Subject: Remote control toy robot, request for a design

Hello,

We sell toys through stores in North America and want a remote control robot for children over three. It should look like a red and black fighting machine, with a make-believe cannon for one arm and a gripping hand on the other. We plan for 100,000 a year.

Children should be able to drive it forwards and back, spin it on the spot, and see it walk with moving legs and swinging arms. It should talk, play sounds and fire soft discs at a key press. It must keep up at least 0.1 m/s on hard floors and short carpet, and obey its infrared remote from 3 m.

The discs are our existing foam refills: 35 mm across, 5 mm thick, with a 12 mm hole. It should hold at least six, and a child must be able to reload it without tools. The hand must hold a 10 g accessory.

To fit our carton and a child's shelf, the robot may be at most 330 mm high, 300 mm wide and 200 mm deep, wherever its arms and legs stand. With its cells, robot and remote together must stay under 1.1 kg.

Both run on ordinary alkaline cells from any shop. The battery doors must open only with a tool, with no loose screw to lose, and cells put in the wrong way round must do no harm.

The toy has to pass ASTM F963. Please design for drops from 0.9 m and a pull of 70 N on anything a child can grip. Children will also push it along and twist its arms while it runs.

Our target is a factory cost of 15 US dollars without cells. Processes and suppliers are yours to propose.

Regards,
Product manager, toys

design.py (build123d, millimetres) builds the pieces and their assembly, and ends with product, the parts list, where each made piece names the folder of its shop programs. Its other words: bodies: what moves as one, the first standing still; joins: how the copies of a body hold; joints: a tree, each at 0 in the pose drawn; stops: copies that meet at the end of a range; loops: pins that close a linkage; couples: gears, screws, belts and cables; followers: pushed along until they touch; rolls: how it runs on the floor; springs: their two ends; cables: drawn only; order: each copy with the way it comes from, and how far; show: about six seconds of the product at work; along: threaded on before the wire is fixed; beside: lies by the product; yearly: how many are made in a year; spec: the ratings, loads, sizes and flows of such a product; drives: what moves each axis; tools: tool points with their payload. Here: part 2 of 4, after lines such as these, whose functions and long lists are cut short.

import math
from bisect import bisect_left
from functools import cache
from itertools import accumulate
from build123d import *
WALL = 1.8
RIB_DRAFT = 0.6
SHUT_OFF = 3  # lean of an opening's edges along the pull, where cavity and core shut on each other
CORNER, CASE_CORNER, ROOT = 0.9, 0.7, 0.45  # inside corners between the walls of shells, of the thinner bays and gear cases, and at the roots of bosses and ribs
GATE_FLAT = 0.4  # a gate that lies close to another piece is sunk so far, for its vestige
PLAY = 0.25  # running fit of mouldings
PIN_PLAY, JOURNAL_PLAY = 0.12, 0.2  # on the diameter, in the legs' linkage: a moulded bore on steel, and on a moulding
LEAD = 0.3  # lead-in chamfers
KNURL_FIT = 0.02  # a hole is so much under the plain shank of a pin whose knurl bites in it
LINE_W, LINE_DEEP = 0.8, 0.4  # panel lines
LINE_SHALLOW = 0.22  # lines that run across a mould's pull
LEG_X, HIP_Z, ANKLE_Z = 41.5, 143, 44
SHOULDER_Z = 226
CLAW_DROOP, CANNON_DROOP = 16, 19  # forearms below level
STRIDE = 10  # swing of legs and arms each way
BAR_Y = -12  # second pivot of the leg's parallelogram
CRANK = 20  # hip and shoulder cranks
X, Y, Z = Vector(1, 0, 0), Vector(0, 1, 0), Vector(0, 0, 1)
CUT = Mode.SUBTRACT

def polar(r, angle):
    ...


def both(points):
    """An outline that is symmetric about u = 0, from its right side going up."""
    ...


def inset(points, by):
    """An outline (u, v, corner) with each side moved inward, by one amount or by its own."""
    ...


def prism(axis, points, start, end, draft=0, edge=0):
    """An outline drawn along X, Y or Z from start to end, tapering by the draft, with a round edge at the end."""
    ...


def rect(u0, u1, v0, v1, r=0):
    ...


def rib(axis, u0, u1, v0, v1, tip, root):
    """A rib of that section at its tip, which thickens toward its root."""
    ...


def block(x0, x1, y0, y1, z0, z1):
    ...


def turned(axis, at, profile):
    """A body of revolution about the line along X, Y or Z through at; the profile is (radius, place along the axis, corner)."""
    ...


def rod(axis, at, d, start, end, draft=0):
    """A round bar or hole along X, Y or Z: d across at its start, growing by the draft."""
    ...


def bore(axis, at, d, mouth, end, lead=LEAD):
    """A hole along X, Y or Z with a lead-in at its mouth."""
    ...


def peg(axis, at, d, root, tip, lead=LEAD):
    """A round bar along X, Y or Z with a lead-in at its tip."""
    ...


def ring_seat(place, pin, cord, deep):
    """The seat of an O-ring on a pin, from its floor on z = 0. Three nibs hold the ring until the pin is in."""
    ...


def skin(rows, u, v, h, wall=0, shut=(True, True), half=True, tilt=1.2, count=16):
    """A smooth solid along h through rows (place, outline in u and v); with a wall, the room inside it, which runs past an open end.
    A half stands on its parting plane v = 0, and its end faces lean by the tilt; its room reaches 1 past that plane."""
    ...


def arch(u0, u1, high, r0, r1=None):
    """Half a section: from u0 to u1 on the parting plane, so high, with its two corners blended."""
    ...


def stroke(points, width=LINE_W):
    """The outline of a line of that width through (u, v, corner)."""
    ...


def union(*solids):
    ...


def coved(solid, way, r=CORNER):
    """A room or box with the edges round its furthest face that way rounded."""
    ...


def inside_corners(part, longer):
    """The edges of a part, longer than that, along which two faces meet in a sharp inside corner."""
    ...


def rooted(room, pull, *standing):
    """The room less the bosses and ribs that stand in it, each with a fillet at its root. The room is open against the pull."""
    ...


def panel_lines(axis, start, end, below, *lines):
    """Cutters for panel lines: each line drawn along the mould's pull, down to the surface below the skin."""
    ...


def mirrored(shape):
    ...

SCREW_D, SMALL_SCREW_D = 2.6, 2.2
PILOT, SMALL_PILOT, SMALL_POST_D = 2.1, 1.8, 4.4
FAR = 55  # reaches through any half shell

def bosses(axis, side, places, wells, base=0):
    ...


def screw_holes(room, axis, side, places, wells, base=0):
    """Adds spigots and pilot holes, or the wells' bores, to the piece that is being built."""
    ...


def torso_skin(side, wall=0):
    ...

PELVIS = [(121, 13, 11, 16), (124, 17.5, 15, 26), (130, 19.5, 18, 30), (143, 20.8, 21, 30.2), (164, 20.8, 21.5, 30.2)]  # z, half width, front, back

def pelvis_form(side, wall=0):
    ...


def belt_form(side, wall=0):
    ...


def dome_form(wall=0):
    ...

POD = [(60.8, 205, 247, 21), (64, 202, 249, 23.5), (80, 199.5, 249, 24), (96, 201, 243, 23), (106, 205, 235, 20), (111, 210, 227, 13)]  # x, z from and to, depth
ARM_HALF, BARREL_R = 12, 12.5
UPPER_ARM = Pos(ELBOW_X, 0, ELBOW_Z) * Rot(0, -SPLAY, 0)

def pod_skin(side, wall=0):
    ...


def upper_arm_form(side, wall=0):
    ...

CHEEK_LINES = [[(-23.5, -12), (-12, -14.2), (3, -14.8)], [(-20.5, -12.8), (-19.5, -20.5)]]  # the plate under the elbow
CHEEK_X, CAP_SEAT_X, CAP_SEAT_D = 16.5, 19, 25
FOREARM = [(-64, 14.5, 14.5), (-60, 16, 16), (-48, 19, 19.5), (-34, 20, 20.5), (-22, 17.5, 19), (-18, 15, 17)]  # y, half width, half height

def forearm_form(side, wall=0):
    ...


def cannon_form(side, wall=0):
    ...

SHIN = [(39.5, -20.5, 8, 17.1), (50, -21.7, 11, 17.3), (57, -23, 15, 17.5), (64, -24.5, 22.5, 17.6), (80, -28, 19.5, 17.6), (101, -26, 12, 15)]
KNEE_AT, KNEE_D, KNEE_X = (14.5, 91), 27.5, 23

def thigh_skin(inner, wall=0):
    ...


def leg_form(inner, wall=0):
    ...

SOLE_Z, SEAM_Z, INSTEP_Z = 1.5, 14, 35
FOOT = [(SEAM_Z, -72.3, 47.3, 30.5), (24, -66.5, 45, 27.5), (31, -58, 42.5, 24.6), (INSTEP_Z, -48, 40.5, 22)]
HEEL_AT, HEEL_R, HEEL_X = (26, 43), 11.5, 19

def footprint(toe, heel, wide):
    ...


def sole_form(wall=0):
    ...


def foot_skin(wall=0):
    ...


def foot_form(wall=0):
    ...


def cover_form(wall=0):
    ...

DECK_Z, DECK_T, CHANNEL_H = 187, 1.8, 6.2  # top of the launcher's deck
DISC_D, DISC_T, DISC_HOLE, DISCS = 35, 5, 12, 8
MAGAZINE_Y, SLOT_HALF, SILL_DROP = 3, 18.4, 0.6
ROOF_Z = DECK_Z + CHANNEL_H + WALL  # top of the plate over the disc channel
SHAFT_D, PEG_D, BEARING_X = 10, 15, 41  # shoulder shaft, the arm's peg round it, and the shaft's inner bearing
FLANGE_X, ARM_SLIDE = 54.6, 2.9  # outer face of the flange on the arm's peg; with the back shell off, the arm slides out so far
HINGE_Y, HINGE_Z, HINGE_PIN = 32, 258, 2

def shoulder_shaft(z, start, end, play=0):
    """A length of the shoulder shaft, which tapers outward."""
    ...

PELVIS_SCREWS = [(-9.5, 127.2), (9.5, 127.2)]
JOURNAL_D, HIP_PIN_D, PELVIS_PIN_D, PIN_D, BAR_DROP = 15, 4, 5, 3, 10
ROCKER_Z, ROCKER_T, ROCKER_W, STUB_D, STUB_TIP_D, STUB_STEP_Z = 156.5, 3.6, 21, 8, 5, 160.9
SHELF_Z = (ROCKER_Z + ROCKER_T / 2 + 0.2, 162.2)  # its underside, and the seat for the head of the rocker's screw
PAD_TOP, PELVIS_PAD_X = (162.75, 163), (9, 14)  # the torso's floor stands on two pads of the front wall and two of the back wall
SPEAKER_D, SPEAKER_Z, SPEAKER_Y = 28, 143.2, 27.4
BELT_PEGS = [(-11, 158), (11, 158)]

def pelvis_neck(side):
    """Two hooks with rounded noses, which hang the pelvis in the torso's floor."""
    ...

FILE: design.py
def pelvis_shell(side, ribs=()):
    room = pelvis_form(side, WALL)
    thrust = [rib(Y, s * (HIP_CRANK_X[1] + 0.5), s * 22, HIP_Z - 4, HIP_Z + 4, -side * 2, side * 32) for s in (1, -1)]
    shelf, deep = rib(Y, -7, 7, SHELF_Z[0], 170, -side * 2, side * 32), PELVIS[-1][2 + (side > 0)]
    add([pelvis_form(side)])
    add(room.cut(*bosses(Y, side, PELVIS_SCREWS, side > 0), *thrust, shelf, *ribs), mode=CUT)
    add([*pelvis_neck(side), *(block(s * PELVIS_PAD_X[0], s * PELVIS_PAD_X[1], side * (deep - WALL + 0.1), side * (deep - 0.1), 161, PAD_TOP[side > 0]) for s in (1, -1))])
    screw_holes(room, Y, side, PELVIS_SCREWS, side > 0)
    add([rod(X, (0, HIP_Z), JOURNAL_D + JOURNAL_PLAY, -25, 25), rod(Z, (0, 0), STUB_D + JOURNAL_PLAY, 155, STUB_STEP_Z + 0.15), rod(Z, (0, 0), STUB_TIP_D + JOURNAL_PLAY, 160, 165)], mode=CUT)
    add(prism(Y, rect(-5.4, 5.4, SHELF_Z[1], 165), -side * 0.1, side * deep * 0.45, RIB_DRAFT), mode=CUT)  # the screw's head lies in this channel


def bar_pin_slot(grow=0):
    """The leg bars' pin slides in here from the parting plane; the slot narrows to a seat that has no play."""
    z, r = HIP_Z - BAR_DROP, PELVIS_PIN_D / 2 + grow
    end = BAR_Y - r
    return prism(X, [(2, z - r - 0.25), (BAR_Y + 1, z - r), (end, z - r, r), (end, z + r, r), (BAR_Y + 1, z + r), (-4.2 - grow, z + r + 0.15), (-4.1 - grow, z + 4.5), (2, z + 4.5)], -25, 25)


def make_pelvis_front():
    z = HIP_Z - BAR_DROP
    with BuildPart() as shell:
        pelvis_shell(-1, [rib(Y, s * 15.8, s * 22, z - 5.5, z + 5, BAR_Y + 3.5, -32) for s in (1, -1)])  # pads that carry the bars' pin
        add(bar_pin_slot(), mode=CUT)
        add([rod(Y, at, 3.1, -15, -30) for at in BELT_PEGS], mode=CUT)
    return shell.part


def make_pelvis_back():
    z, at = HIP_Z - BAR_DROP, (0, SPEAKER_Z)
    seat = turned(Y, at, [(SPEAKER_D / 2 - 2, FAR), (SPEAKER_D / 2 - 2, SPEAKER_Y), (SPEAKER_D / 2 + 0.15, SPEAKER_Y), (SPEAKER_D / 2 + 0.15, SPEAKER_Y - 2), (SPEAKER_D / 2 + 1.4, SPEAKER_Y - 2), (SPEAKER_D / 2 + 1.4, FAR)])
    with BuildPart() as shell:
        pelvis_shell(1, [seat, *(rib(Y, s * 6.2, s * 19, 119, 126, -2, 32) for s in (1, -1))])
        add([rib(Y, s * 18.25, s * 19.6, z - 2.1, z + 2.1, BAR_Y + PELVIS_PIN_D / 2, 1) for s in (1, -1)])  # tongues that shut the pin's slots
        add([rod(Y, (x, SPEAKER_Z + dz), 2.6, 25, 35) for x, dz in [(0, 0), *(polar(4.6, a) for a in range(0, 360, 60)), *(polar(9.2, a) for a in range(15, 360, 30))]], mode=CUT)
    return shell.part


BELT_LOW, BELT_LINE = 162.9, (168.8, 169.6)
APRON = both([(6.5, 143, 3), (17.5, BELT_LOW, 15), (50, BELT_LOW), (50, 180)])
BACK_PEGS = [(-8, 167), (8, 167)]


def make_belt_front():
    with BuildPart() as belt:
        add(belt_form(-1))
        add(prism(Y, both([(7.5, 168.5), (3.2, 175)]), -25.2, -27.6, 3))  # buckle
        add(belt_form(-1, WALL), mode=CUT)
        add(prism(Y, APRON, 2, -40, RIB_DRAFT), mode=Mode.INTERSECT)
        add(torso_skin(-1, -0.35), mode=CUT)
        badge = both([(3.2, 147.6, 3.5), (8.5, 157.3, 0.8)])
        add((prism(Y, badge, -22, -40) - prism(Y, inset(badge, LINE_W), -21, -41)) - belt_form(-1, LINE_DEEP), mode=CUT)
        add([block(s * 7.5, s * 45, 0.5, -40, *BELT_LINE) - belt_form(-1, LINE_DEEP) for s in (1, -1)], mode=CUT)
        add([rod(Y, at, 3.05, -24.8, -19.6, -1) for at in BELT_PEGS])
    return belt.part


def make_belt_back():
    with BuildPart() as belt:
        add(belt_form(1))
        add(belt_form(1, WALL), mode=CUT)
        add(prism(Y, rect(-50, 50, BELT_LOW, 180), -2, 40, RIB_DRAFT), mode=Mode.INTERSECT)
        add([torso_skin(1, -0.2), block(-45, 45, -0.5, 40, *BELT_LINE) - belt_form(1, LINE_DEEP)], mode=CUT)
        add([rod(Y, at, 3.05, 33, 28.6, -1) for at in BACK_PEGS])
    return belt.part


# ---------------------------------------------------------------- arms

ARM_SCREWS = [(78, 238), (93, 221.5)]
DOME_PEG_X, DOME_SCREW_X, EAR_Z, FACET_X = 69, 115.5, 220.5, 118.8  # the last is the inner face of the dome's outer end
TRUNNION_D, TRUNNION_X, FRICTION_X = 10, 16.4, 13.6
ELBOW_UP, ELBOW_DOWN = 15, 45
# The shaft ends in a spigot, on which the arm's halves squeeze an O-ring by a fifth: a forced arm slips there at about 0.12 N m
SHAFT_END, SLIP_X, SLIP_D, SLIP_RING_X, CORD = 86.5, 80, 7, 82.4, 1.5


def upper_arm_half(side):
    """The two halves are alike but for their screws, and serve on both sides."""
    room, at = upper_arm_form(side, WALL), (0, SHOULDER_Z)
    half = block(40, 130, 0, side * 30, 140, 260)
    pivot = turned(X, at, [(0, FLANGE_X - 2.1), (9.5, FLANGE_X - 1.8), (9.5, FLANGE_X - 0.3), (PEG_D / 2, FLANGE_X), (PEG_D / 2, 62), (0, 62)])
    trunnion = UPPER_ARM * turned(X, (0, 0), [(0, -TRUNNION_X), (TRUNNION_D / 2, 0.2 - TRUNNION_X, 0.4), (TRUNNION_D / 2, TRUNNION_X - 0.2, 0.4), (0, TRUNNION_X)])
    with BuildPart() as arm:
        add(upper_arm_form(side))
        add([pivot & half, trunnion & half, prism(Y, rect(108, FACET_X - 0.4, EAR_Z - 2, EAR_Z), 0, side * 5)])
        add(room.cut(*bosses(Y, side, ARM_SCREWS, side > 0), rib(Y, SLIP_RING_X - 2, SLIP_RING_X + 2, SHOULDER_Z - 6, SHOULDER_Z + 6, -side * 2, side * FAR)), mode=CUT)
        screw_holes(room, Y, side, ARM_SCREWS, side > 0)
        add([shoulder_shaft(SHOULDER_Z, 50, 70, 0.08), rod(X, at, SLIP_D + 0.3, SLIP_X - 1, SHAFT_END), rod(X, at, SLIP_D + 1.6 * CORD, SLIP_RING_X - 1, SLIP_RING_X + 1)], mode=CUT)
        add([UPPER_ARM * rod(X, (0, 0), TRUNNION_D - 3.4, -20, 20), rod(Z, (DOME_PEG_X, 0), 4.1, 243, 252), rod(Z, (DOME_SCREW_X, 0), SMALL_SCREW_D + 0.2, EAR_Z - 3, EAR_Z + 1)], mode=CUT)
        line = UPPER_ARM * (block(-20, 20, -20, 20, 29.6, 30.4) - prism(Z, rect(-11.5, 11.5, -11.7, 11.7, 6.8), 28, 32))
        add(line, mode=CUT)
    return arm.part


def make_upper_arm_post_half():
    return upper_arm_half(-1)


def make_upper_arm_well_half():
    return upper_arm_half(1)


def dome_ways(grow=0):
    """What is cut from the dome's rim: its open side toward the torso, and the facet under its outer end."""
    side = [(50, 200), (118, 200), (112, 210.5), (102, 216), (75, 216, 1.5), (66.3, 248.5, 10), (62, 253.3), (50, 253.3)]
    facet = [(FACET_X + 0.6, 208), (130, 208), (130, 221), (125.5, 221)]
    return [prism(Y, inset(each, -grow), -40, 40) for each in (side, facet)]


def dome_ribs():
    """Ribs that stand on the arm's pod and take a fall off the dome's two posts, and gussets on its peg."""
    (end, *_), top, low = POD[-1], POD[1][2], EAR_Z - 2
    way_down = prism(Y, [(50, 200), (end + 0.7, 200), (end + 0.7, low), (end + 0.2, low + 2), (end + 0.1, SHOULDER_Z), (50, SHOULDER_Z)], -22, 22)
    outer = [prism(Z, rect(95, 130, s * 7, s * 8.1), low, 262, -0.5) - pod_skin(s, -0.15) - way_down for s in (1, -1)]
    across = [prism(Z, rect(85.5, 86.6, s * 18, s * 34), SHOULDER_Z, 260, -0.5) - pod_skin(s, -0.15) for s in (1, -1)]
    gussets = [rib(Z, DOME_PEG_X, DOME_PEG_X + 10, -0.55, 0.55, top + 0.25, 270), rib(Z, DOME_PEG_X - 0.55, DOME_PEG_X + 0.55, -7, 7, top + 0.25, 270)]
    return [*outer, *across], gussets


def make_dome():
    flank = [(50, 205), (111, 205), (113, 227.5), (101, 248, 32), (66, 249), (50, 249)]
    rim = [(50, 248), (68.6, 248), (64.4, 256, 8), (62.8, 267), (50, 267)]
    room = dome_form(WALL) & prism(Z, rect(50, FACET_X + 0.1, -40, 40), 205, 270, RIB_DRAFT)
    ribs, gussets = dome_ribs()
    with BuildPart() as dome:
        add(dome_form())
        add(dome_form(-0.5) & prism(Y, flank, -40, 40) - block(40, 130, -12, 12, 200, 270))  # the front and back stand proud, which draws the panel line
        add(dome_form(-0.4) & prism(Y, rim, -40, 40))  # so does a band along the inner edge
        add(dome_form(-0.45) & prism(X, both([(9.5, 205), (8.5, 231, 1.5)]), 114, 130))
        add(rooted(room, Z, *ribs, rod(Z, (DOME_SCREW_X, 0), SMALL_POST_D, EAR_Z, 250, RIB_DRAFT)).cut(rod(Z, (DOME_PEG_X, 0), 4, 249.2, 270, RIB_DRAFT), peg(Z, (DOME_PEG_X, 0), 3.95, 250, 245.5), *gussets), mode=CUT)
        add(dome_ways(), mode=CUT)
        add(rod(Z, (DOME_SCREW_X, 0), SMALL_PILOT, EAR_Z - 1, EAR_Z + 9), mode=CUT)
    return dome.part


FOREARM_SCREWS, CANNON_SCREWS = [(-20.5, -11), (-47, 0)], [(-31, -8), (-70, 3.8)]
CAP_D, CAP_T = 18, 2.2
ELBOW_GAP_X, ELBOW_STOP_X = 13.3, 5
HUB_R, HUB_Y, MUZZLE_R, MUZZLE_Y = 11.7, -61.7, 18.8, -87.9


def elbow_opening(droop, side):
    """The gap in which the upper arm swings. Its ends are the elbow's stops: they flare toward the parting plane, and meet the arm at the edges of its flat."""
    (z0, y0), (z1, y1) = polar(1, droop - ELBOW_UP), polar(1, droop + ELBOW_DOWN)
    front, back = (-z0 * ARM_HALF, y0 * ARM_HALF), (z1 * ARM_HALF, -y1 * ARM_HALF)
    shape = [(0, -1), back, (back[0] + 40 * y1, back[1] + 40 * z1), (front[0] + 40 * y0, front[1] + 40 * z0), front]
    return prism(X, inset(shape, (ELBOW_GAP_X - ELBOW_STOP_X) * math.tan(math.radians(SHUT_OFF))), side * ELBOW_GAP_X, -side, -SHUT_OFF)


def forearm_half(form, side, places, droop, ribs):
    room = form(side, WALL)
    add(form(side))
    add(room.cut(*bosses(X, side, places, side < 0), rod(X, (0, 0), 15, side * FRICTION_X, side * 20), *ribs), mode=CUT)
    screw_holes(room, X, side, places, side < 0)
    add([elbow_opening(droop, side), rod(X, (0, 0), TRUNNION_D + 0.3, 0, side * 25), rod(X, (0, 0), CAP_D + 0.1, side * (CAP_SEAT_X - 2), side * 25)], mode=CUT)
    for line in CHEEK_LINES:
        add(prism(X, stroke(line), side * (CHEEK_X - LINE_DEEP), side * (CHEEK_X + 0.2)), mode=CUT)


def keeper(side, y, bore):
    """A rib behind a trapped rim, and a key at the side of it."""
    return [rib(X, y + 0.3, y + 1.6, -30, 30, -side * 2, side * 25) - rod(Y, (0, 0), 2 * bore, y - 1, y + 3), block(side * (bore + 0.7), side * 30, y - 3, y + 0.5, -1.4, 1.4)]


def claw_arm_half(side):
    with BuildPart() as arm:
        forearm_half(forearm_form, side, FOREARM_SCREWS, CLAW_DROOP, keeper(side, HUB_Y + 1.5, HUB_R - 1.2))
        add(rod(Y, (0, 0), 2 * HUB_R + 0.3, -66, HUB_Y + 0.5), mode=CUT)
        body = skin([(y, arch(-high, high, wide, 17)) for y, wide, high in FOREARM], Z, X * side, Y, LINE_DEEP)
        add(panel_lines(X, side * 8, side * 25, body, [(-55, -13), (-55, 13)], [(-52, -11), (-31, -12.5, 5), (-30, 9, 5), (-52, 8)]), mode=CUT)
    return arm.part


def make_forearm_inner():
    return claw_arm_half(1)


def make_forearm_outer():
    return claw_arm_half(-1)


def cannon_half(side):
    with BuildPart() as arm:
        forearm_half(cannon_form, side, CANNON_SCREWS, CANNON_DROOP, keeper(side, MUZZLE_Y + 1.5, MUZZLE_R - 1.4))
        add(rod(Y, (0, 0), 2 * MUZZLE_R + 0.3, -93, MUZZLE_Y + 0.5), mode=CUT)
        add(rod(Y, (0, 0), 60, -31.4, -30.6) - rod(Y, (0, 0), 45.6, -32, -30), mode=CUT)  # line round the drum
    return arm.part


def make_cannon_outer():
    return cannon_half(1)


def make_cannon_inner():
    return cannon_half(-1)


def make_elbow_cap():
    with BuildPart() as cap:
        Cylinder(CAP_D / 2, CAP_T, align=(Align.CENTER, Align.CENTER, Align.MIN))
        chamfer(cap.edges().filter_by(GeomType.CIRCLE), 0.3)
        with Locations((0, 0, CAP_T)):
            Cone(2, 3, 1.2, mode=CUT)
    return cap.part


MUZZLE_TUBES, MUZZLE_PCD, MUZZLE_TUBE_D, MUZZLE_TUBE_L = 5, 25.5, 7.6, 8


def make_muzzle():
    """Its rim lies on z = 0, and its barrels point to +z."""
    face = 4.2
    with BuildPart() as muzzle:
        add(turned(Z, (0, 0), [(MUZZLE_R - 1.8, 0), (MUZZLE_R + 1.1, 0), (MUZZLE_R + 1.1, 1.5), (MUZZLE_R, 1.5), (MUZZLE_R - 0.1, face, 0.6), (8.2, face), (7.4, face - 0.6), (6.6, face), (0, face + 0.4), (0, face - 1.8), (MUZZLE_R - 1.9, face - 1.8)]))
        for k in range(MUZZLE_TUBES):
            at = polar(MUZZLE_PCD / 2, 90 + k * 360 / MUZZLE_TUBES)
            r, top = MUZZLE_TUBE_D / 2, face + MUZZLE_TUBE_L
            add(turned(Z, at, [(0, face - 1), (r + 0.4, face - 1), (r + 0.3, face + 4), (r, face + 4.3), (r - 0.1, top, 0.3), (0, top)]))
            add(rod(Z, at, 4.9, face, top + 1, 1), mode=CUT)
        add([block(s * (MUZZLE_R - 0.9), s * 25, -1.6, 1.6, -1, 1.6) for s in (1, -1)], mode=CUT)  # keys
        add(block(-10, 10, MUZZLE_R + 1.1 - GATE_FLAT, 25, -1, 1.6), mode=CUT)  # flat for the gate
    return muzzle.part


FINGERS, FINGER_T, KNUCKLE_R, KNUCKLE_Z, FINGER_PIN, CLAW_TURN = 3, 3.8, 8.8, 14.6, 1.5, 25
FINGER_OPEN, FINGER_SHUT = -17, 13
FINGER_CORD, FINGER_SEAT = 1, 1.35  # friction ring on the pin, squeezed a fifth


def hub_room(grow=0):
    return turned(Z, (0, 0), [(0, -1), (HUB_R - 1.7 + grow, -1), (HUB_R - 2 + grow, 5), (7.2 + grow, 9.4 + grow, 3), (0, 11 + grow)])


def knuckle_turns():
    return [Rot(0, 0, CLAW_TURN + k * 360 / FINGERS) for k in range(FINGERS)]


def wrist_hub_moulding():
    """Its flange lies on z = 0, and the fingers point to +z."""
    half, floor = FINGER_T / 2 + 0.2, KNUCKLE_Z - 3.4
    knuckle = prism(Y, [(4.5, 6), (HUB_R - 0.75, 3), (HUB_R - 0.9, KNUCKLE_Z + 2.6, 2.5), (6, KNUCKLE_Z + 2.6, 2.5)], -5, 5) & rib(Z, 0, 14, -half - 1.85, half + 1.85, 18, 2)
    with BuildPart() as hub:
        add(turned(Z, (0, 0), [(0, 0), (HUB_R + 1.1, 0), (HUB_R + 1.1, 1.5), (HUB_R, 1.5), (HUB_R - 0.2, 7, 8), (7.5, 12, 6), (0, 13.4)]))
        add([turn * knuckle for turn in knuckle_turns()])
        add([turn * rib(Z, 4.2, 14, -half, half, floor, 20) for turn in knuckle_turns()], mode=CUT)
        add([turn * prism(Z, [(KNUCKLE_R + 1.2, -half + 0.1), (13, -half - 2), (13, half + 2), (KNUCKLE_R + 1.2, half - 0.1)], floor + 0.2, 20, -RIB_DRAFT) for turn in knuckle_turns()], mode=CUT)  # the forks flare
        add([hub_room(), *(block(s * (HUB_R - 0.7), s * 20, -1.6, 1.6, -1, 1.6) for s in (1, -1))], mode=CUT)
    return hub.part


def make_wrist_hub():
    with BuildPart() as hub:
        add(wrist_hub_moulding())
        add([turn * rod(Y, (KNUCKLE_R, KNUCKLE_Z), FINGER_PIN, -6, 6) for turn in knuckle_turns()], mode=CUT)
    return hub.part


def make_finger():
    """Flat in XY about its pin: x outward, y toward the tip."""
    side = [(-3.65, -2.7, 0), (3.2, -2.7, 0), (4.2, 2, 2), (8.6, 5.6, 1), (6.6, 8.2, 1), (8.4, 13.4, 3), (4.6, 19.6, 8), (-1.6, 25.4, 0.7), (-2.9, 23.8, 0.7), (1.6, 17, 6), (2.6, 12, 2), (0.8, 10, 0.8), (1.6, 7.4, 1), (-2.6, 3.2, 2)]
    with BuildPart() as finger:
        add([prism(Z, side, 0, s * FINGER_T / 2, 4) for s in (1, -1)])
        add([rod(Z, at, 2.6, -FINGER_T / 2 - 0.25, FINGER_T / 2 + 0.25) for at in ((4.4, 7), (5, 13))])  # knuckle rivets
        add(rod(Z, (0, 0), 3.6, 0, -FINGER_T / 2 - 0.2))  # this pad bears on one cheek of the knuckle, and the O-ring on the other
        add(rod(Z, (0, 0), 5.2, 0, FINGER_T / 2 + 0.1))  # rim of the ring's seat
        add(ring_seat(Pos(0, 0, FINGER_SEAT), FINGER_PIN, FINGER_CORD, FINGER_T), mode=CUT)
        Cylinder(FINGER_PIN / 2 + 0.08, 6, mode=CUT)
    return finger.part


# ---------------------------------------------------------------- legs and the linkage that swings them

LEG_SCREWS = [(-12.5, 147), (-22.5, 122), (-1.2, 110), (7, 72)]
HIP_PAD_X, HIP_FLOOR_X, CRANK_PCD = 20, 17.9, 9.6
HIP_CRANK_X, ROD_X, LINK_T, CRANK_PEG = (15.3, 17.8), (12.6, 19.2), 2.4, 4.6
ROD_STEP = (27, 41)  # from the arm rod's lower eye
TOWER_X, PIN_L, PIN_CHAMFER, BAR_X, BAR_HUB_X = 10.1, 104, 0.5, -0.5, 10.5
CRANK_SCREWS = [(0, HIP_Z + s * CRANK_PCD / 2) for s in (1, -1)]
CRANK_DOWELS, DOWEL_D, DOWEL_FIT = [(y, HIP_Z + z) for y, z in (polar(5.2, a) for a in (150, 210))], 3, 0.06  # pressed into the leg, they clock the crank and carry its torque
PLUG_WAY, HIP_WIRES = rect(1.2, 6.1, HIP_Z - 3.1, HIP_Z + 3.1, 0.6), (4.4, HIP_Z)  # the foot's plug (JST PHR-2, 5.8 x 4.5) passes through leg and crank
TOOTH_X, TOOTH_D, TOOTH_T = 16, 8, 3.6  # each hip crank's tooth for the rocker is a slice of a ball
BAR_DEEP, BAR_WIDE, BAR_FLANGE, BAR_EYE = 8, 9, 1.8, (8.6, 4)  # the leg bar's H section, and its lower eye
BAR_STUD_D, BAR_STUD_Z, BAR_STUD_X = 3.2, 52, -14.8  # a stud on the bar ends just short of the shin's wall, and keeps that eye on its pin


def swung(point, angle):
    """Where (y, z) comes to lie when it is turned about the hip."""
    (c, s), y, z = polar(1, angle), point[0], point[1] - HIP_Z
    return y * c - z * s, HIP_Z + y * s + z * c


def bar_pin_way(grow=0):
    """The bar's pin passes the leg's inner half here, and stops the stride at each end."""
    track = Edge.make_three_point_arc(*((*swung((BAR_Y, HIP_Z - BAR_DROP), a), 0) for a in (-STRIDE, 0, STRIDE)))
    with BuildPart(mode=Mode.PRIVATE) as way:
        with BuildSketch(Plane.YZ.offset(BAR_HUB_X)):
            SlotArc(track, PELVIS_PIN_D + 0.15 + 2 * grow)
        extrude(amount=12, taper=-RIB_DRAFT)
    return way.part


def shin_mouth():
    """The shin's open end, inside the foot cover, leans from the leg's middle plane."""
    z, front, back, wide = SHIN[0]
    return prism(Y, [(-1, z - 3), (wide + 3, z - 3), (wide + 3, z + 0.05 + (wide + 4) * math.tan(math.radians(SHUT_OFF))), (-1, z + 0.05)], front - 4, back + 4)


def leg_half(inner):
    """Built on the +x side of the leg's middle plane."""
    room, hip = leg_form(inner, WALL), (0, HIP_Z)
    sockets = [rod(X, (0, ANKLE_Z), 6.6, TOWER_X + PLAY, 25, RIB_DRAFT)] + ([] if inner else [rod(X, hip, 7.2, 2, 25, RIB_DRAFT)])
    track = [(*swung((BAR_Y, HIP_Z - BAR_DROP), a * (STRIDE + 11)), 0 if a else 15) for a in (-1, 0, 1)]
    guide = prism(X, stroke(track, PELVIS_PIN_D + 2.8 if inner else 1.6), BAR_HUB_X + PLAY, 25, -RIB_DRAFT)  # keeps the bar and its pin in the middle
    with BuildPart() as leg:
        add(leg_form(inner))
        if inner:
            add(turned(X, hip, [(0, 16), (9.5, 16), (9, HIP_PAD_X), (0, HIP_PAD_X)]))
        add(rooted(room, X, *bosses(X, 1, LEG_SCREWS, inner), *sockets) - guide, mode=CUT)
        add(shin_mouth(), mode=CUT)
        screw_holes(room, X, 1, LEG_SCREWS, inner)
        add(bore(X, (0, ANKLE_Z), PIN_D + PIN_PLAY, TOWER_X + PLAY, 15.6), mode=CUT)
        if inner:
            add(rod(X, hip, 14.6, 10, HIP_FLOOR_X), mode=CUT)
            add([rod(X, hip, HIP_PIN_D + PIN_PLAY, 10, 25), prism(X, PLUG_WAY, 10, 25), *(rod(X, at, SMALL_SCREW_D + 0.2, 10, 25) for at in CRANK_SCREWS), *(rod(X, at, DOWEL_D, 10, 25) for at in CRANK_DOWELS)], mode=CUT)
            add(bar_pin_way(), mode=CUT)
        else:
            add(bore(X, hip, HIP_PIN_D + PIN_PLAY, 2, PIN_L / 2 - LEG_X + 0.3), mode=CUT)
        add([rod(X, KNEE_AT, d + 2 * LINE_W, KNEE_X - LINE_DEEP, 25) - rod(X, KNEE_AT, d, 20, 26) for d in (11.5, 16.5)], mode=CUT)
        plate = [(-16.3, 143), (-20.5, 132, 3), (-17.5, 126.5)] if inner else [(-11, 153), (-17, 146, 3), (-21.5, 131, 3), (-25, 124)]
        add(panel_lines(X, 3, 25, thigh_skin(inner, LINE_DEEP), plate, [(3, 131), (-2, 124, 2), (-2, 116)]), mode=CUT)
        if inner:
            add(panel_lines(Y, -10, -35, thigh_skin(inner, LINE_SHALLOW), [(8, 150), (6, 146, 2), (6, 132.5, 1.5), (11.5, 125.5, 1.5), (11.5, 121)]), mode=CUT)  # down the thigh's front
    return leg.part


def mirror_of(shape):
    with BuildPart() as other_hand:
        add(mirrored(shape))
    return other_hand.part


@cache
def make_left_leg_outer():
    return leg_half(False)


@cache
def make_right_leg_inner():
    return leg_half(True)


def make_left_leg_inner():
    return mirror_of(make_right_leg_inner())


def make_right_leg_outer():
    return mirror_of(make_left_leg_outer())


def make_leg_bar():
    """An H in section; beside the gearbox's tower its flanges stand on one side only."""
    top, low, (eye, thick), face = (BAR_Y, HIP_Z - BAR_DROP), (BAR_Y, ANKLE_Z - BAR_DROP), BAR_EYE, BAR_X + LINK_T / 2
    half, tip, clear = BAR_DEEP / 2, BAR_WIDE / 2, ANKLE_Z + 4
    side = [(BAR_X - tip, top[1]), (BAR_X + tip, top[1]), (BAR_X + tip, clear + 6), (face, clear), (face, low[1]), (face - thick, low[1]), (BAR_X - tip, low[1] + 6)]
    with BuildPart() as bar:
        add([prism(X, rect(BAR_Y - half, BAR_Y + half, low[1] - 1, top[1] + 1), BAR_X, BAR_X + s * 5, 1) for s in (1, -1)])
        add(prism(Y, side, BAR_Y - 5, BAR_Y + 5), mode=Mode.INTERSECT)
        add([prism(X, rect(BAR_Y - half + BAR_FLANGE, BAR_Y + half - BAR_FLANGE, low[1], top[1]), BAR_X + s * LINK_T / 2, BAR_X + s * 6, -1) for s in (1, -1)], mode=CUT)
        add(rod(X, (BAR_Y, BAR_STUD_Z), BAR_STUD_D, BAR_STUD_X, BAR_X, RIB_DRAFT))
        add([rod(X, low, eye, face, face - thick), *(rod(X, top, PELVIS_PIN_D + 4.2, BAR_X, s * BAR_HUB_X, -1) for s in (1, -1))])
        add([bore(X, low, PIN_D + PIN_PLAY, face, -12, 0.2), *(rod(X, top, PELVIS_PIN_D + PIN_PLAY, BAR_X, s * 12, RIB_DRAFT) for s in (1, -1))], mode=CUT)
    return bar.part


def make_hip_crank_left():
    hip, eye, (x0, x1), end = (0, HIP_Z), (CRANK, HIP_Z), HIP_CRANK_X, LEG_X - HIP_PAD_X
    blade = (TOOTH_X - TOOTH_T / 2, TOOTH_X + TOOTH_T / 2)
    with BuildPart() as crank:
        add([rod(X, hip, 17.4, x0, x1), prism(X, [(4, HIP_Z - 6), (CRANK + 3.4, HIP_Z - 3.2, 3.2), (CRANK + 3.4, HIP_Z + 3.2, 3.2), (4, HIP_Z + 6)], x0, x1)])
        add([rod(X, hip, JOURNAL_D, x1, end), peg(X, eye, CRANK_PEG, x0, ROD_X[0] - PLAY, 0.2), *(peg(X, at, DOWEL_D + DOWEL_FIT, end, LEG_X - HIP_FLOOR_X, 0.2) for at in CRANK_DOWELS)])
        add(Solid.make_sphere(TOOTH_D / 2, Plane((TOOTH_X, 0, ROCKER_Z), x_dir=-Z, z_dir=X)) & block(*blade, -9, 9, HIP_Z, 170))
        for face in blade:
            add(prism(X, both([(6.6, HIP_Z + 4), (3.5, ROCKER_Z - 2.6), (3.3, ROCKER_Z)]), TOOTH_X, face))  # web under the tooth
        add([bore(X, hip, HIP_PIN_D + PIN_PLAY, x0, 25), prism(X, PLUG_WAY, 10, 25, -0.1), *(rod(X, at, SMALL_PILOT, 10, 25) for at in (eye, *CRANK_SCREWS))], mode=CUT)
        add(rod(X, (-CRANK_PCD / 2, HIP_Z), 3, 10, end - 1.6), mode=CUT)  # cored
    return crank.part


def make_hip_crank_right():
    return mirror_of(make_hip_crank_left())


def make_rocker():
    end, fork = TOOTH_X + 1.1, TOOTH_D + 0.15
    with BuildPart() as rocker:
        with BuildSketch(Plane.XY.offset(-ROCKER_T / 2)):
            RectangleRounded(2 * end, ROCKER_W, 3)
            with Locations((end, 0), (-end, 0)):
                RectangleRounded(2 * (end - TOOTH_X + TOOTH_T / 2 + 0.8), fork, 0.7, mode=CUT)
        extrude(amount=ROCKER_T)
        add([rod(Z, (0, 0), STUB_D, 0, STUB_STEP_Z - ROCKER_Z), rod(Z, (0, 0), STUB_TIP_D, 0, SHELF_Z[1] + PLAY - ROCKER_Z)])
        Cylinder(SMALL_PILOT / 2, 20, mode=CUT)
    return rocker.part


def make_arm_rod():
    """About its lower eye; it steps outward to pass the magazine."""
    (x0, x1), (start, end), top = ROD_X, ROD_STEP, SHOULDER_Z - HIP_Z
    with BuildPart() as link:
        add(prism(Y, [(x0, 0), (x0 + LINK_T, 0), (x0 + LINK_T, start), (x1 + LINK_T, end), (x1 + LINK_T, top), (x1, top), (x1, end + 0.5), (x0, start + 0.5)], -2, 2))
        add([rod(X, (0, z), 8, x, x + LINK_T) for x, z in ((x0, 0), (x1, top))])
        add([rod(X, (0, z), CRANK_PEG + 0.2, 0, 30) for z in (0, top)], mode=CUT)
    return link.part


def make_shoulder_crank():
    """Along x about the shoulder axis, with its arm toward +y."""
    x0 = ROD_X[1] + LINK_T + 0.4
    x1 = x0 + 2.5
    with BuildPart() as crank:
        add(prism(X, [(-6.2, -6.2, 6), (CRANK + 3.4, -3.2, 3.2), (CRANK + 3.4, 3.2, 3.2), (-6.2, 6.2, 6)], x0, x1))
        add(peg(X, (CRANK, 0), CRANK_PEG, x0, ROD_X[1] - 0.2, 0.4))
        add([shoulder_shaft(0, x1, SLIP_X), rod(X, (0, 0), SLIP_D + 0.1, SLIP_X, SHAFT_END, -RIB_DRAFT)])
        chamfer(crank.edges().group_by(Axis.X)[-1], 0.4)
        add([rod(X, (0, 0), 7.4, x0 - 1, 52, -0.8), rod(X, (0, 0), 4.6, SHAFT_END + 1, 54, -0.6), rod(X, (CRANK, 0), 2, 10, 30)], mode=CUT)
    return crank.part


def plain_pin(d):
    with BuildPart() as pin:
        Cylinder(d / 2, PIN_L)
        chamfer(pin.edges().filter_by(GeomType.CIRCLE), PIN_CHAMFER)
    return pin.part


def make_hip_pin():
    return plain_pin(HIP_PIN_D)


def make_pelvis_pin():
    return plain_pin(PELVIS_PIN_D)


# ---------------------------------------------------------------- gears

MODULE, PINION, WHEEL, CAM_TEETH, SHIFT, BACKLASH = 0.5, 10, 30, 46, 0.35, 0.1
STAGE = MODULE * (PINION + WHEEL) / 2
GEAR_W, PINION_W, GEAR_PIN = 2.2, 3, 2
MOTOR_D, MOTOR_FLATS, MOTOR_L, MOTOR_SHAFT, MOTOR_BOSS, SHAFT_L = 20.1, 15.1, 25, 2, 6.1, 9  # size 130
MOTOR_BORE = MOTOR_SHAFT - 0.04  # of what is pressed on its shaft

BORE_FLOOR = 0.8  # pressed bores are blind, and the shaft or pin stops on their floor
PINION_GAP = 2  # from the motor's front


def gear_face(teeth, shift):
    """An involute spur gear of 20 degrees with a tooth on +x."""
    pitch, slant = MODULE * teeth / 2, math.radians(20)
    base, tip, root = pitch * math.cos(slant), pitch + MODULE * (0.95 + shift), pitch - MODULE * (1.25 - shift)
    roll = lambda r: math.tan(a := math.acos(min(base / r, 1))) - a
    half = lambda r: math.degrees((MODULE * (math.pi / 2 + 2 * shift * math.tan(slant)) - BACKLASH / 2) / (2 * pitch) + roll(pitch) - roll(r))
    radii, edges = (root, (max(root, base) + tip) / 2, tip), []
    for k in range(teeth):
        mid = k * 360 / teeth
        rise, fall = ([polar(r, mid + s * half(r)) for r in radii] for s in (-1, 1))
        edges += [Edge.make_three_point_arc(*rise), Edge.make_line(rise[2], fall[2]), Edge.make_three_point_arc(*fall[::-1]), Edge.make_line(fall[0], polar(root, mid + 360 / teeth - half(root)))]
    return Face(Wire(edges))


def make_compound_gear():
    with BuildPart() as gear:
        extrude(gear_face(WHEEL, -SHIFT), GEAR_W)
        extrude(gear_face(PINION, SHIFT), GEAR_W + PINION_W)
        Cylinder(GEAR_PIN / 2 + 0.06, 20, mode=CUT)
    return gear.part


def make_motor_pinion():
    deep = SHAFT_L - PINION_GAP
    with BuildPart() as pinion:
        extrude(gear_face(PINION, SHIFT), 4.6)
        add(rod(Z, (0, 0), 3.9, 4, deep + BORE_FLOOR))
        add(bore(Z, (0, 0), MOTOR_BORE, 0, deep), mode=CUT)
    return pinion.part


def motor_section(grow):
    """The can's section, flats toward y."""
    return Face(Wire.make_circle(MOTOR_D / 2 + grow)).intersect(Face.make_rect(30, MOTOR_FLATS + 2 * grow)).faces()[0]


def motor_socket(place, deep):
    """A cup that takes the front of a motor at that place, and the hole to be cut for the motor's boss."""
    taper = lambda start, end: Solid.make_loft([motor_section(start).outer_wire(), Pos(0, 0, -deep) * motor_section(end).outer_wire()], ruled=True)
    return place * (taper(1.5, 1.4) - taper(0.04, 0.14)), place * rod(Z, (0, 0), MOTOR_BOSS + 0.15, -1, 3)


# ---------------------------------------------------------------- feet

AXLE, WHEEL_D, TYRE_T, WHEEL_X, WHEEL_W = (18, 12), 24, 2, 16.6, 5.5
STRETCH = 0.25  # a tyre's free bore is so much under its rim's radius
TRAIN_RISE = 15  # the last stage climbs from the axle at this angle
TRAIN = [(AXLE[0] - polar(STAGE, TRAIN_RISE)[0] - k * STAGE, AXLE[1] + polar(STAGE, TRAIN_RISE)[1]) for k in (3, 2, 1, 0)]  # motor, then three pins
GEARS_X = [3.2 + 2.8 * k for k in range(4)]
PLATE_X, BOX_X, BOX_WALL = (1, 2.5), 16, 1.5
BOX = [(-27.5, 3.4, 0), (31, 3.4, 0), (31, 25.5, 4), (-27.5, 25.5, 5)]
TOWER = [(-19, 22, 0), (6.2, 22, 0), (4.2, ANKLE_Z + 4.5, 4), (-4, ANKLE_Z + 4.5, 4), (-16.5, ANKLE_Z - BAR_DROP + 2, 4)]
BOX_SCREWS, LUGS, LUG_Z = [(-2.5, 31), (27.4, 21.9)], [(7, -31), (7, 34.5)], 9
SOLE_SCREWS = [(s * x, y) for x, y in ((22.8, -2), (17, -44)) for s in (1, -1)]
TOE_Y, TOE_D, TOE_X, TOE_W = -56, 10, 10.5, 5
WELT_Z, WELT_NOTCHES = 9.4, ((-45, -27), (2, 20))
SLASH = [(26.2, -27.5, 35.5), (25.15, -23, 38.6), (24.55, -19.5, 41.4), (23.8, -15, 46.5)]  # floor of the nick in each side of the foot cover
COVER_SCREW, ANKLE_CAP_X, ANKLE_CAP_PEG = (0, -39), HEEL_X + 0.4, 5
FOOT_MOTOR = Plane((PLATE_X[0], *TRAIN[0]), x_dir=Y, z_dir=X).location
DOG_D, DOGS, COLLAR_X = 6, 4, 3.8
ANKLE_SEAT_X, PIN_COLLAR = -1, (4.2, 0.8)  # the ankle pin and the bar pin are pressed home to a collar
SET_BACK = 0.25  # keeps the clutch gear clear of the gear before it while it slips


def make_gearbox_plate():
    x0, x1 = PLATE_X
    cup, boss = motor_socket(FOOT_MOTOR, 3)
    with BuildPart() as plate:
        add([prism(X, [(-33.6, 3.4, 0), *BOX[1:3], (-33.6, 25.5, 7)], x0, x1), prism(X, TOWER, x0, x1), cup - rod(X, TRAIN[1], 2.5, -5, 5)])
        add(rod(X, (0, ANKLE_Z), 7.4, x0, -TOWER_X, -1))
        add([rod(X, at, 3.9, x - 0.2, x1, 1) for at, x in zip(TRAIN[1:], GEARS_X)])
        add([boss, *(bore(X, at, GEAR_PIN - KNURL_FIT, x - 0.2, x0 + BORE_FLOOR, 0.15) for at, x in zip(TRAIN[1:], GEARS_X)), rod(X, AXLE, GEAR_PIN + 0.15, -1, 5)], mode=CUT)
        add([bore(X, (BAR_Y, ANKLE_Z - BAR_DROP), PIN_D - KNURL_FIT, x1, 0, 0.15), bore(X, (0, ANKLE_Z), PIN_D - KNURL_FIT, ANKLE_SEAT_X, 5, 0.2)], mode=CUT)
        add(rod(X, (0, ANKLE_Z), PIN_COLLAR[0] + 0.15, ANKLE_SEAT_X, -12, RIB_DRAFT), mode=CUT)
        add([rod(X, at, SMALL_SCREW_D + 0.2, -1, 5) for at in BOX_SCREWS], mode=CUT)
    return plate.part


def gearbox_room(wall=BOX_WALL, draft=RIB_DRAFT):
    x = PLATE_X[1]
    chamber = prism(X, [(y, z if z > 6 else 0, r) for y, z, r in inset(BOX, wall)], x - 1, BOX_X - wall - 0.1, draft, CASE_CORNER)
    return chamber, prism(X, [(y, max(z, 25.5 + wall - BOX_WALL), r or 1) for y, z, r in inset(TOWER, wall)], x - 1, TOWER_X - wall, 0.6, CASE_CORNER)


def make_gearbox_cover():
    x, pins = PLATE_X[1], ((0, ANKLE_Z), (BAR_Y, ANKLE_Z - BAR_DROP))
    posts = [*(rod(X, at, SMALL_POST_D, x - 2, 20, RIB_DRAFT) for at in BOX_SCREWS), *(rod(X, at, 7.4, x - 2, 20, RIB_DRAFT) for at in pins)]
    spacers = [rod(X, at, 3.9, gear + GEAR_W + PINION_W + 0.2, 20, 1) for at, gear in zip(TRAIN[1:], GEARS_X)]
    with BuildPart() as cover:
        add(prism(X, BOX, x, BOX_X, 0.6))
        fillet(cover.faces().sort_by(Axis.X)[-1].edges().sort_by(Axis.Z)[1:], CASE_CORNER + BOX_WALL)
        add(prism(X, TOWER, x, TOWER_X, 0.6))
        add([prism(X, rect(y - 3.8, y + 3.8, LUG_Z - 0.03, LUG_Z + 1.84), x, lx + 4, RIB_DRAFT) for lx, y in LUGS])
        fillet(inside_corners(cover.part, 1).filter_by(lambda e: e.length > 15 or e.center().Z < 15), CASE_CORNER)  # the roots of the tower's face and of the lugs
        add([room.cut(*posts, *spacers) for room in gearbox_room()], mode=CUT)
        add([prism(Z, [(lx - 1.2, y - 1.2, 1.2), (15, y - 1.35), (15, y + 1.35), (lx - 1.2, y + 1.2, 1.2)], LUG_Z - 1, LUG_Z + 3) for lx, y in LUGS], mode=CUT)
        add([*(rod(X, at, GEAR_PIN + 0.12, BOX_X + 0.5, 0, RIB_DRAFT) for at in TRAIN[1:]), rod(X, AXLE, DOG_D + 0.25, 0, 20), *(rod(X, at, PIN_D + 0.06, x, 20, RIB_DRAFT) for at in pins)], mode=CUT)
        add([rod(X, pins[1], PIN_COLLAR[0] + 0.4, x - 1, x + PIN_COLLAR[1] + 0.15), *(rod(X, at, SMALL_PILOT + 0.1, 0, x + 6.2, -RIB_DRAFT) for at in BOX_SCREWS)], mode=CUT)
    return cover.part


def dogs(z, grow=0):
    """Ramped face teeth on the plane z, which slip over each other under an overload."""
    ramp = [(-0.9 - grow, z - 0.1), (0.9 + grow, z - 0.1), (0.3 + grow, z + 0.5 + grow), (-0.3 - grow, z + 0.5 + grow)]
    return [Rot(0, 0, k * 360 / DOGS) * prism(X, ramp, 1.5 - grow, 2.8 + grow) for k in range(DOGS)]


def make_clutch_gear():
    top = WHEEL_X - GEARS_X[3]
    with BuildPart() as gear:
        extrude(Pos(0, 0, SET_BACK) * gear_face(WHEEL, -SHIFT), GEAR_W - SET_BACK)
        add([rod(Z, (0, 0), DOG_D, SET_BACK, top), rod(Z, (0, 0), 3.9, 0, SET_BACK)])  # sleeve, and seat of the spring
        add(dogs(top))
        Cylinder(GEAR_PIN / 2 + 0.06, 20, mode=CUT)
    return gear.part


def make_wheel():
    r = WHEEL_D / 2 - TYRE_T
    with BuildPart() as wheel:
        add(turned(Z, (0, 0), [(0, 0), (r + 0.7, 0), (r + 0.7, 0.9), (r, 0.9), (r - 0.06, WHEEL_W, 0.3), (r - 1.3, WHEEL_W), (r - 1.4, 1.8), (2.6, 1.8), (2.5, WHEEL_W), (0, WHEEL_W)]))
        add([bore(Z, (0, 0), GEAR_PIN - 0.06, 0, WHEEL_W - BORE_FLOOR), *dogs(0, 0.04)], mode=CUT)
    return wheel.part


def make_tyre():
    r = WHEEL_D / 2
    with BuildPart() as tyre:
        add(turned(Z, (0, 0), [(r - TYRE_T - STRETCH, 0.9), (r, 0.9, 0.6), (r, WHEEL_W, 0.6), (r - TYRE_T - STRETCH - 0.06, WHEEL_W)]))
    return tyre.part


AXLE_HALF, AXLE_COLLAR = WHEEL_X + WHEEL_W - BORE_FLOOR, (4, 0.9)  # its length sets the clutch


def make_axle():
    r, (d, t) = GEAR_PIN / 2, AXLE_COLLAR
    with BuildPart() as axle:
        add(turned(Z, (0, 0), [(0, -AXLE_HALF), (r, -AXLE_HALF, 0.2), (r, COLLAR_X - t), (d / 2, COLLAR_X - t, 0.2), (d / 2, COLLAR_X, 0.2), (r, COLLAR_X), (r, AXLE_HALF, 0.2), (0, AXLE_HALF)]))
    return axle.part


def coil(outer, wire, length):
    with BuildPart() as spring:
        with BuildSketch():
            Circle(outer / 2)
            Circle(outer / 2 - wire, mode=CUT)
        extrude(amount=length)
    return spring.part


CLUTCH_SPRING = (3.4, 0.5, GEARS_X[3] - COLLAR_X)  # outside, wire, fitted length


def make_clutch_spring():
    return coil(*CLUTCH_SPRING)


# Pins that are pressed into plastic: diameter, length, where the knurl lies along them, and the head or collar (diameter, from, to) that stops them
HINGE_PIN_L, FINGER_PIN_L, BAR_PIN_L, ANKLE_PIN_L = 18, 8, 15, 30
BAR_SEAT, ANKLE_SEAT = PLATE_X[1] - TOWER_X + BAR_PIN_L, ANKLE_PIN_L / 2 + ANKLE_SEAT_X
KNURLED = {"hinge": (HINGE_PIN, HINGE_PIN_L + 0.8, (14.6, 17.4), (3.4, HINGE_PIN_L, HINGE_PIN_L + 0.8)),
           "finger": (FINGER_PIN + KNURL_FIT, FINGER_PIN_L + 0.5, (6.2, 7.6), (2.6, FINGER_PIN_L, FINGER_PIN_L + 0.5)),
           "gear": (GEAR_PIN, 14, (0.2, 1.2), None),
           "bar": (PIN_D, BAR_PIN_L, (BAR_SEAT - 1.5, BAR_SEAT - 0.2), (PIN_COLLAR[0], BAR_SEAT, BAR_SEAT + PIN_COLLAR[1])),
           "ankle": (PIN_D, ANKLE_PIN_L, (ANKLE_SEAT + 0.4, ANKLE_SEAT + 3.4), (PIN_COLLAR[0], ANKLE_SEAT - PIN_COLLAR[1], ANKLE_SEAT)),
           "wheel": (GEAR_PIN, 11.9, (1, 4), (3.6, 11, 11.9))}


def pin_profile(name):
    """A pin's half section, with a lead-in at each plain end."""
    d, length, _, collar = KNURLED[name]
    r, lead = d / 2, min(d / 8, LEAD)
    stop = [(r, collar[1]), (collar[0] / 2, collar[1]), (collar[0] / 2, collar[2])] if collar else []
    end = [] if collar and collar[2] == length else [*([(r, collar[2])] if collar else []), (r, length - lead), (r - lead, length)]
    return [(0, 0), (r - lead, 0), (r, lead), *stop, *end, (0, length)]


def knurled_pin(name):
    with BuildPart() as pin:
        add(turned(Z, (0, 0), pin_profile(name)))
    return pin.part


def make_hinge_pin():
    return knurled_pin("hinge")


def make_finger_pin():
    return knurled_pin("finger")


def make_gear_pin():
    return knurled_pin("gear")


def make_bar_pin():
    return knurled_pin("bar")


def make_ankle_pin():
    return knurled_pin("ankle")


def make_wheel_pin():
    return knurled_pin("wheel")


def make_toe_roller():
    with BuildPart() as roller:
        add(turned(Z, (0, 0), [(1.1, 0), (TOE_D / 2, 0, 0.5), (TOE_D / 2, TOE_W, 0.5), (3.7, TOE_W), (3.6, 1.6), (2.3, 1.6), (2.2, TOE_W), (1.1, TOE_W)]))
    return roller.part


def welt_notches(grow=0):
    """The seam between sole and foot body drops in two notches on each side."""
    return [prism(X, inset([(y0 + 2, WELT_Z), (y1 - 2, WELT_Z), (y1, SEAM_Z + 0.3), (y0, SEAM_Z + 0.3)], -grow), s * 26, s * 40) for y0, y1 in WELT_NOTCHES for s in (1, -1)]


def make_sole():
    room, floor, (y, z) = coved(sole_form(WALL), -Z), SOLE_Z + WALL, TRAIN[0]
    pin_z, back = TOE_D / 2, PLATE_X[0] - MOTOR_L
    forks = [block(s * a, s * b, TOE_Y - 2.6, TOE_Y + 2.6, 0, pin_z + 1.2) for s in (1, -1) for a, b in ((TOE_X - 4.2, TOE_X - 2.75), (TOE_X + 2.75, TOE_X + 6))]
    saddle = [rib(Z, back + 5, back + 6.4, y - 6, y + 6, z - MOTOR_FLATS / 2, 0), rib(Z, back - 1.5, back - 0.2, y - 5, y + 5, z - 3.6, 0)]
    with BuildPart() as sole:
        add(sole_form())
        add(room.cut(*bosses(Z, -1, SOLE_SCREWS, True, SEAM_Z), *forks, *saddle, *(rod(Z, at, SMALL_POST_D + 0.4, LUG_Z, 0, RIB_DRAFT) for at in LUGS)), mode=CUT)
        screw_holes(room, Z, -1, SOLE_SCREWS, True, SEAM_Z)
        add([rod(Z, at, SMALL_PILOT, floor - 0.3, LUG_Z + 1) for at in LUGS], mode=CUT)
        add(prism(X, [(TOE_Y - 1.03, pin_z - 1, 1), (TOE_Y + 1.03, pin_z - 1, 1), (TOE_Y + 1.03, 9), (TOE_Y - 1.03, 9)], -15.2, 15.2), mode=CUT)
        for s in (1, -1):
            add([block(s * (WHEEL_X - 0.4), s * (WHEEL_X + WHEEL_W + 0.6), AXLE[0] - 9.2, AXLE[0] + 9.2, 0, floor + 1), block(s * (TOE_X - 2.75), s * (TOE_X + 2.75), TOE_Y - 5.4, TOE_Y + 5.4, 0, floor + 1)], mode=CUT)
        add(rod(Z, COVER_SCREW, 5.6, 0, floor + 1), mode=CUT)  # the driver reaches the cover's screw here
        add(welt_notches(0.12), mode=CUT)
    return sole.part


def cap_recesses(grow=0):
    return [rod(X, HEEL_AT, 23.2 + 2 * grow, s * (ANKLE_CAP_X - 0.05 - grow), s * 32) for s in (1, -1)]


@cache
def welt_wall():
    """The foot body's wall, run on below the seam."""
    (_, toe, heel, wide), low = FOOT[0], WELT_Z - 1
    outer, inner = (skin([(low, inset(footprint(toe, heel, wide), a)), (SEAM_Z + 0.4, inset(footprint(toe, heel, wide), b))], X, Y, Z, half=False) for a, b in ((0.3, 0.2), (1.7, 1.8)))
    return outer - inner


def axle_fork():
    """It hangs from the heel, and bears on the axle beside the wheel that is far from the gearbox."""
    (y, z), x, r = AXLE, 0.7 - WHEEL_X, GEAR_PIN / 2 + PIN_PLAY
    fork = union(rib(Z, x, x + 1.4, y - 3.4, y + 3.4, z - 2.5, 56), rib(Z, x + 1, x + 5.5, y - 0.7, y + 0.7, z + 0.5, 56))
    return fork - prism(X, [(y - r - 0.9, z - 2.6), (y + r + 0.9, z - 2.6), (y + r + 0.03, z - 1.2), (y + r, z + r, r), (y - r, z + r, r), (y - r - 0.03, z - 1.2)], x - 1, x + 7)


def make_foot_body():
    room, post = foot_form(WALL), rod(Z, (0, TOE_Y), 3.2, TOE_D / 2 + 1.05, 40, RIB_DRAFT)  # the post holds the toe rollers' pin down
    with BuildPart() as foot:
        add(foot_form())
        add(foot_skin(-LINE_DEEP) & prism(Y, both([(14.8, SEAM_Z), (13.2, 24.2, 2.5)]), -55, -80))  # the toe cap stands proud, which draws its line
        add(room.cut(*bosses(Z, 1, SOLE_SCREWS, False, SEAM_Z), post, axle_fork(), *cap_recesses(1.5)), mode=CUT)
        add([each & block(-20, 20, TOE_Y - 5, AXLE[0] + 5, 0, SEAM_Z) for each in (post, axle_fork())])
        screw_holes(room, Z, 1, SOLE_SCREWS, False, SEAM_Z)
        add([prism(Z, rect(-12.5, 12.5, -20.5, 9, 2), 30, 40), rod(Z, COVER_SCREW, SMALL_SCREW_D + 0.2, 30, 40)], mode=CUT)
        add([*cap_recesses(), *(rod(X, HEEL_AT, ANKLE_CAP_PEG + 0.1, s * 14, s * 25) for s in (1, -1))], mode=CUT)
        add([notch & welt_wall() for notch in welt_notches()])
    return foot.part


def cover_ways(grow=0):
    """What is cut from the foot cover: from below, from above, and round the ankle cap."""
    below = [(-70, 10), (60, 10), (60, 30.5), (26, 30), (-34, 25.6), (-41.2, 25.6), (-49.5, 35.3), (-70, 35.3)]
    above = [(-40, 55.2), (-19, 55.2), (-8, 49, 3), (12, 66, 2), (23, 59.5), (23, 50), (27, 40), (27, 20), (60, 20), (60, 80), (-40, 80)]
    bay = rod(X, (HEEL_AT[0], HEEL_AT[1] + 2), 27.4 + 2 * grow, -40, 40) & block(-40, 40, HEEL_AT[0] - 12, 60, 20, 70)  # its flat front lets the mould open
    return prism(X, inset(below, -grow), -40, 40), prism(X, inset(above, -grow), -40, 40), bay


def make_foot_cover():
    gussets = [rib(Z, s * 20.4, s * 30, 5.9, 7, INSTEP_Z, 70) for s in (1, -1)]  # the wings stand on the instep
    with BuildPart() as cover:
        add(cover_form())
        add(cover_form(-0.45) & prism(Y, both([(20.5, 30), (19, 39.6, 1), (0, 41, 60)]), -60, -44))  # lip, in two steps
        add(cover_form(-0.9) & prism(Y, both([(19.4, 30), (18.4, 36.8, 1), (0, 38.2, 60)]), -60, -44))
        slash = prism(X, [*(p[1:] for p in SLASH), (SLASH[-1][1], 55), (SLASH[0][1], 55)], 20, 32) & prism(Z, [*(p[:2] for p in SLASH), (32, -10), (32, -32)], 30, 60)
        add([slash, mirrored(slash)], mode=CUT)
        add(cover_form(WALL).cut(rod(Z, COVER_SCREW, SMALL_POST_D, INSTEP_Z, 60, RIB_DRAFT), *gussets), mode=CUT)
        add([*cover_ways(), prism(Z, rect(-9.6, 9.6, -34.2, 0, 1), 45, 70), rod(Z, COVER_SCREW, SMALL_PILOT + 0.06, INSTEP_Z - 1, INSTEP_Z + 11, -RIB_DRAFT)], mode=CUT)
    return cover.part


def make_ankle_cap():
    with BuildPart() as cap:
        add(turned(Z, (0, 0), [(1.4, -2.8), (ANKLE_CAP_PEG / 2, -2.8, 0.3), (ANKLE_CAP_PEG / 2, 1.8), (9.6, 1.8), (9.7, 0), (11.3, 0), (11.1, 2.2), (9.4, 3.6), (8, 3.6), (7.9, 3), (7, 3), (6.9, 4.2, 0.6), (0, 4.2), (0, 2.2), (1.3, 2.2)]))
    return cap.part


# ---------------------------------------------------------------- disc launcher

ROLLER_D, BAND_T, IDLER_D, SQUEEZE, THROW = 22, 2.4, 14, 1.8, 9
BAND_FREE = (16.5, 21.5)  # bore and outside as moulded, in 85 Shore A; on its rim it is 22 across, and stretched three times as far as 12,500 rpm would open it
NIP_Y, ROLLER_Z = MAGAZINE_Y - 2 * THROW, DECK_Z + 0.4
ROLLER_X, IDLER_X = (DISC_D - SQUEEZE + ROLLER_D) / 2, -(DISC_D - SQUEEZE + IDLER_D) / 2
DECK_BACK = 16
ROLLER_WINDOW, ROLLER_ROOM = (3.2, 2.3), 0.8  # half sides of the deck's window, and the room under the roller's hub
DECK_POSTS, CASE_POSTS, CASE_EAR_Z = [(s * x, y) for x, y in ((23, -33), (27, 6)) for s in (1, -1)], [(-17, -13), (23.7, 12.6)], 179
FEED_MOTOR_AT = (1.5, 5.7, 174)
WORM_D, WORM_X = 5, (4, 14)  # pitch diameter, and its ends
WORM_WHEEL = (10.9, FEED_MOTOR_AT[1] - (WORM_D + MODULE * (WHEEL - 2 * SHIFT)) / 2 - 0.1)
CAM_WAY = 240
CAM_AT = tuple(a + b for a, b in zip(WORM_WHEEL, polar(MODULE * (PINION + CAM_TEETH) / 2, CAM_WAY)))
WORM_WHEEL_Z = FEED_MOTOR_AT[2] - GEAR_W / 2
CAM_Z, CAM_PIN_D = WORM_WHEEL_Z + GEAR_W + 0.6, 3
SLIDER_Z, SLIDER_X, PRONG_X, KEY_HALF = (182.8, 185), (-12.1, 20.2), (7, 10), 1.5
PRONG_BACK, PRONG_L = 0.7, 1.6  # parked, the prongs' faces lie so far behind the fence; their length
BAR_FACE_Y = CAM_AT[1] + THROW - CAM_PIN_D / 2
SPRING_X, SPRING_Z, SPRING_Y = 22.7, 182.9, (-23, 7)
RETURN_SPRING = (4, 0.35, SPRING_Y[1] - SPRING_Y[0])
LAUNCH_MOTOR = Plane((ROLLER_X, NIP_Y, ROOF_Z), x_dir=X, z_dir=-Z).location
FEED_MOTOR = Plane(FEED_MOTOR_AT, x_dir=Y, z_dir=X).location
# The parked slider presses a lever microswitch, which ends each shot. The switch's origin lies between its holes, and its lever toward its own +y
PARK_CASE, PARK_BELOW, PARK_HOLES, PARK_HOLE_D, PARK_PINS = (12.8, 6.5, 5.8), 1.5, (-3.25, 3.25), 2, (-5.08, 0)
PARK_HINGE, PARK_REACH, PARK_FREE, PARK_PRESSED = (-5.4, 5.3), 10.8, 12.5, 3.5  # the lever's slope in degrees: it switches at 5, and bottoms at 2
PARK_X, PARK_Y, PARK_Z, PARK_FIT = 10, 14.5, 176.2, 0.1  # it is pressed on two pegs
PARK_AT = Plane((PARK_X, PARK_Y, PARK_Z + PARK_CASE[2]), x_dir=X, z_dir=-Z).location


def roller_window():
    """The roller's hub runs in this window of the deck, which goes on into the spring's guide."""
    a, b = ROLLER_WINDOW
    return prism(Z, rect(ROLLER_X - a, ROLLER_X + a, NIP_Y - b, NIP_Y + b, ROOT), DECK_Z - DECK_T - ROLLER_ROOM, ROLLER_Z, -SHUT_OFF)
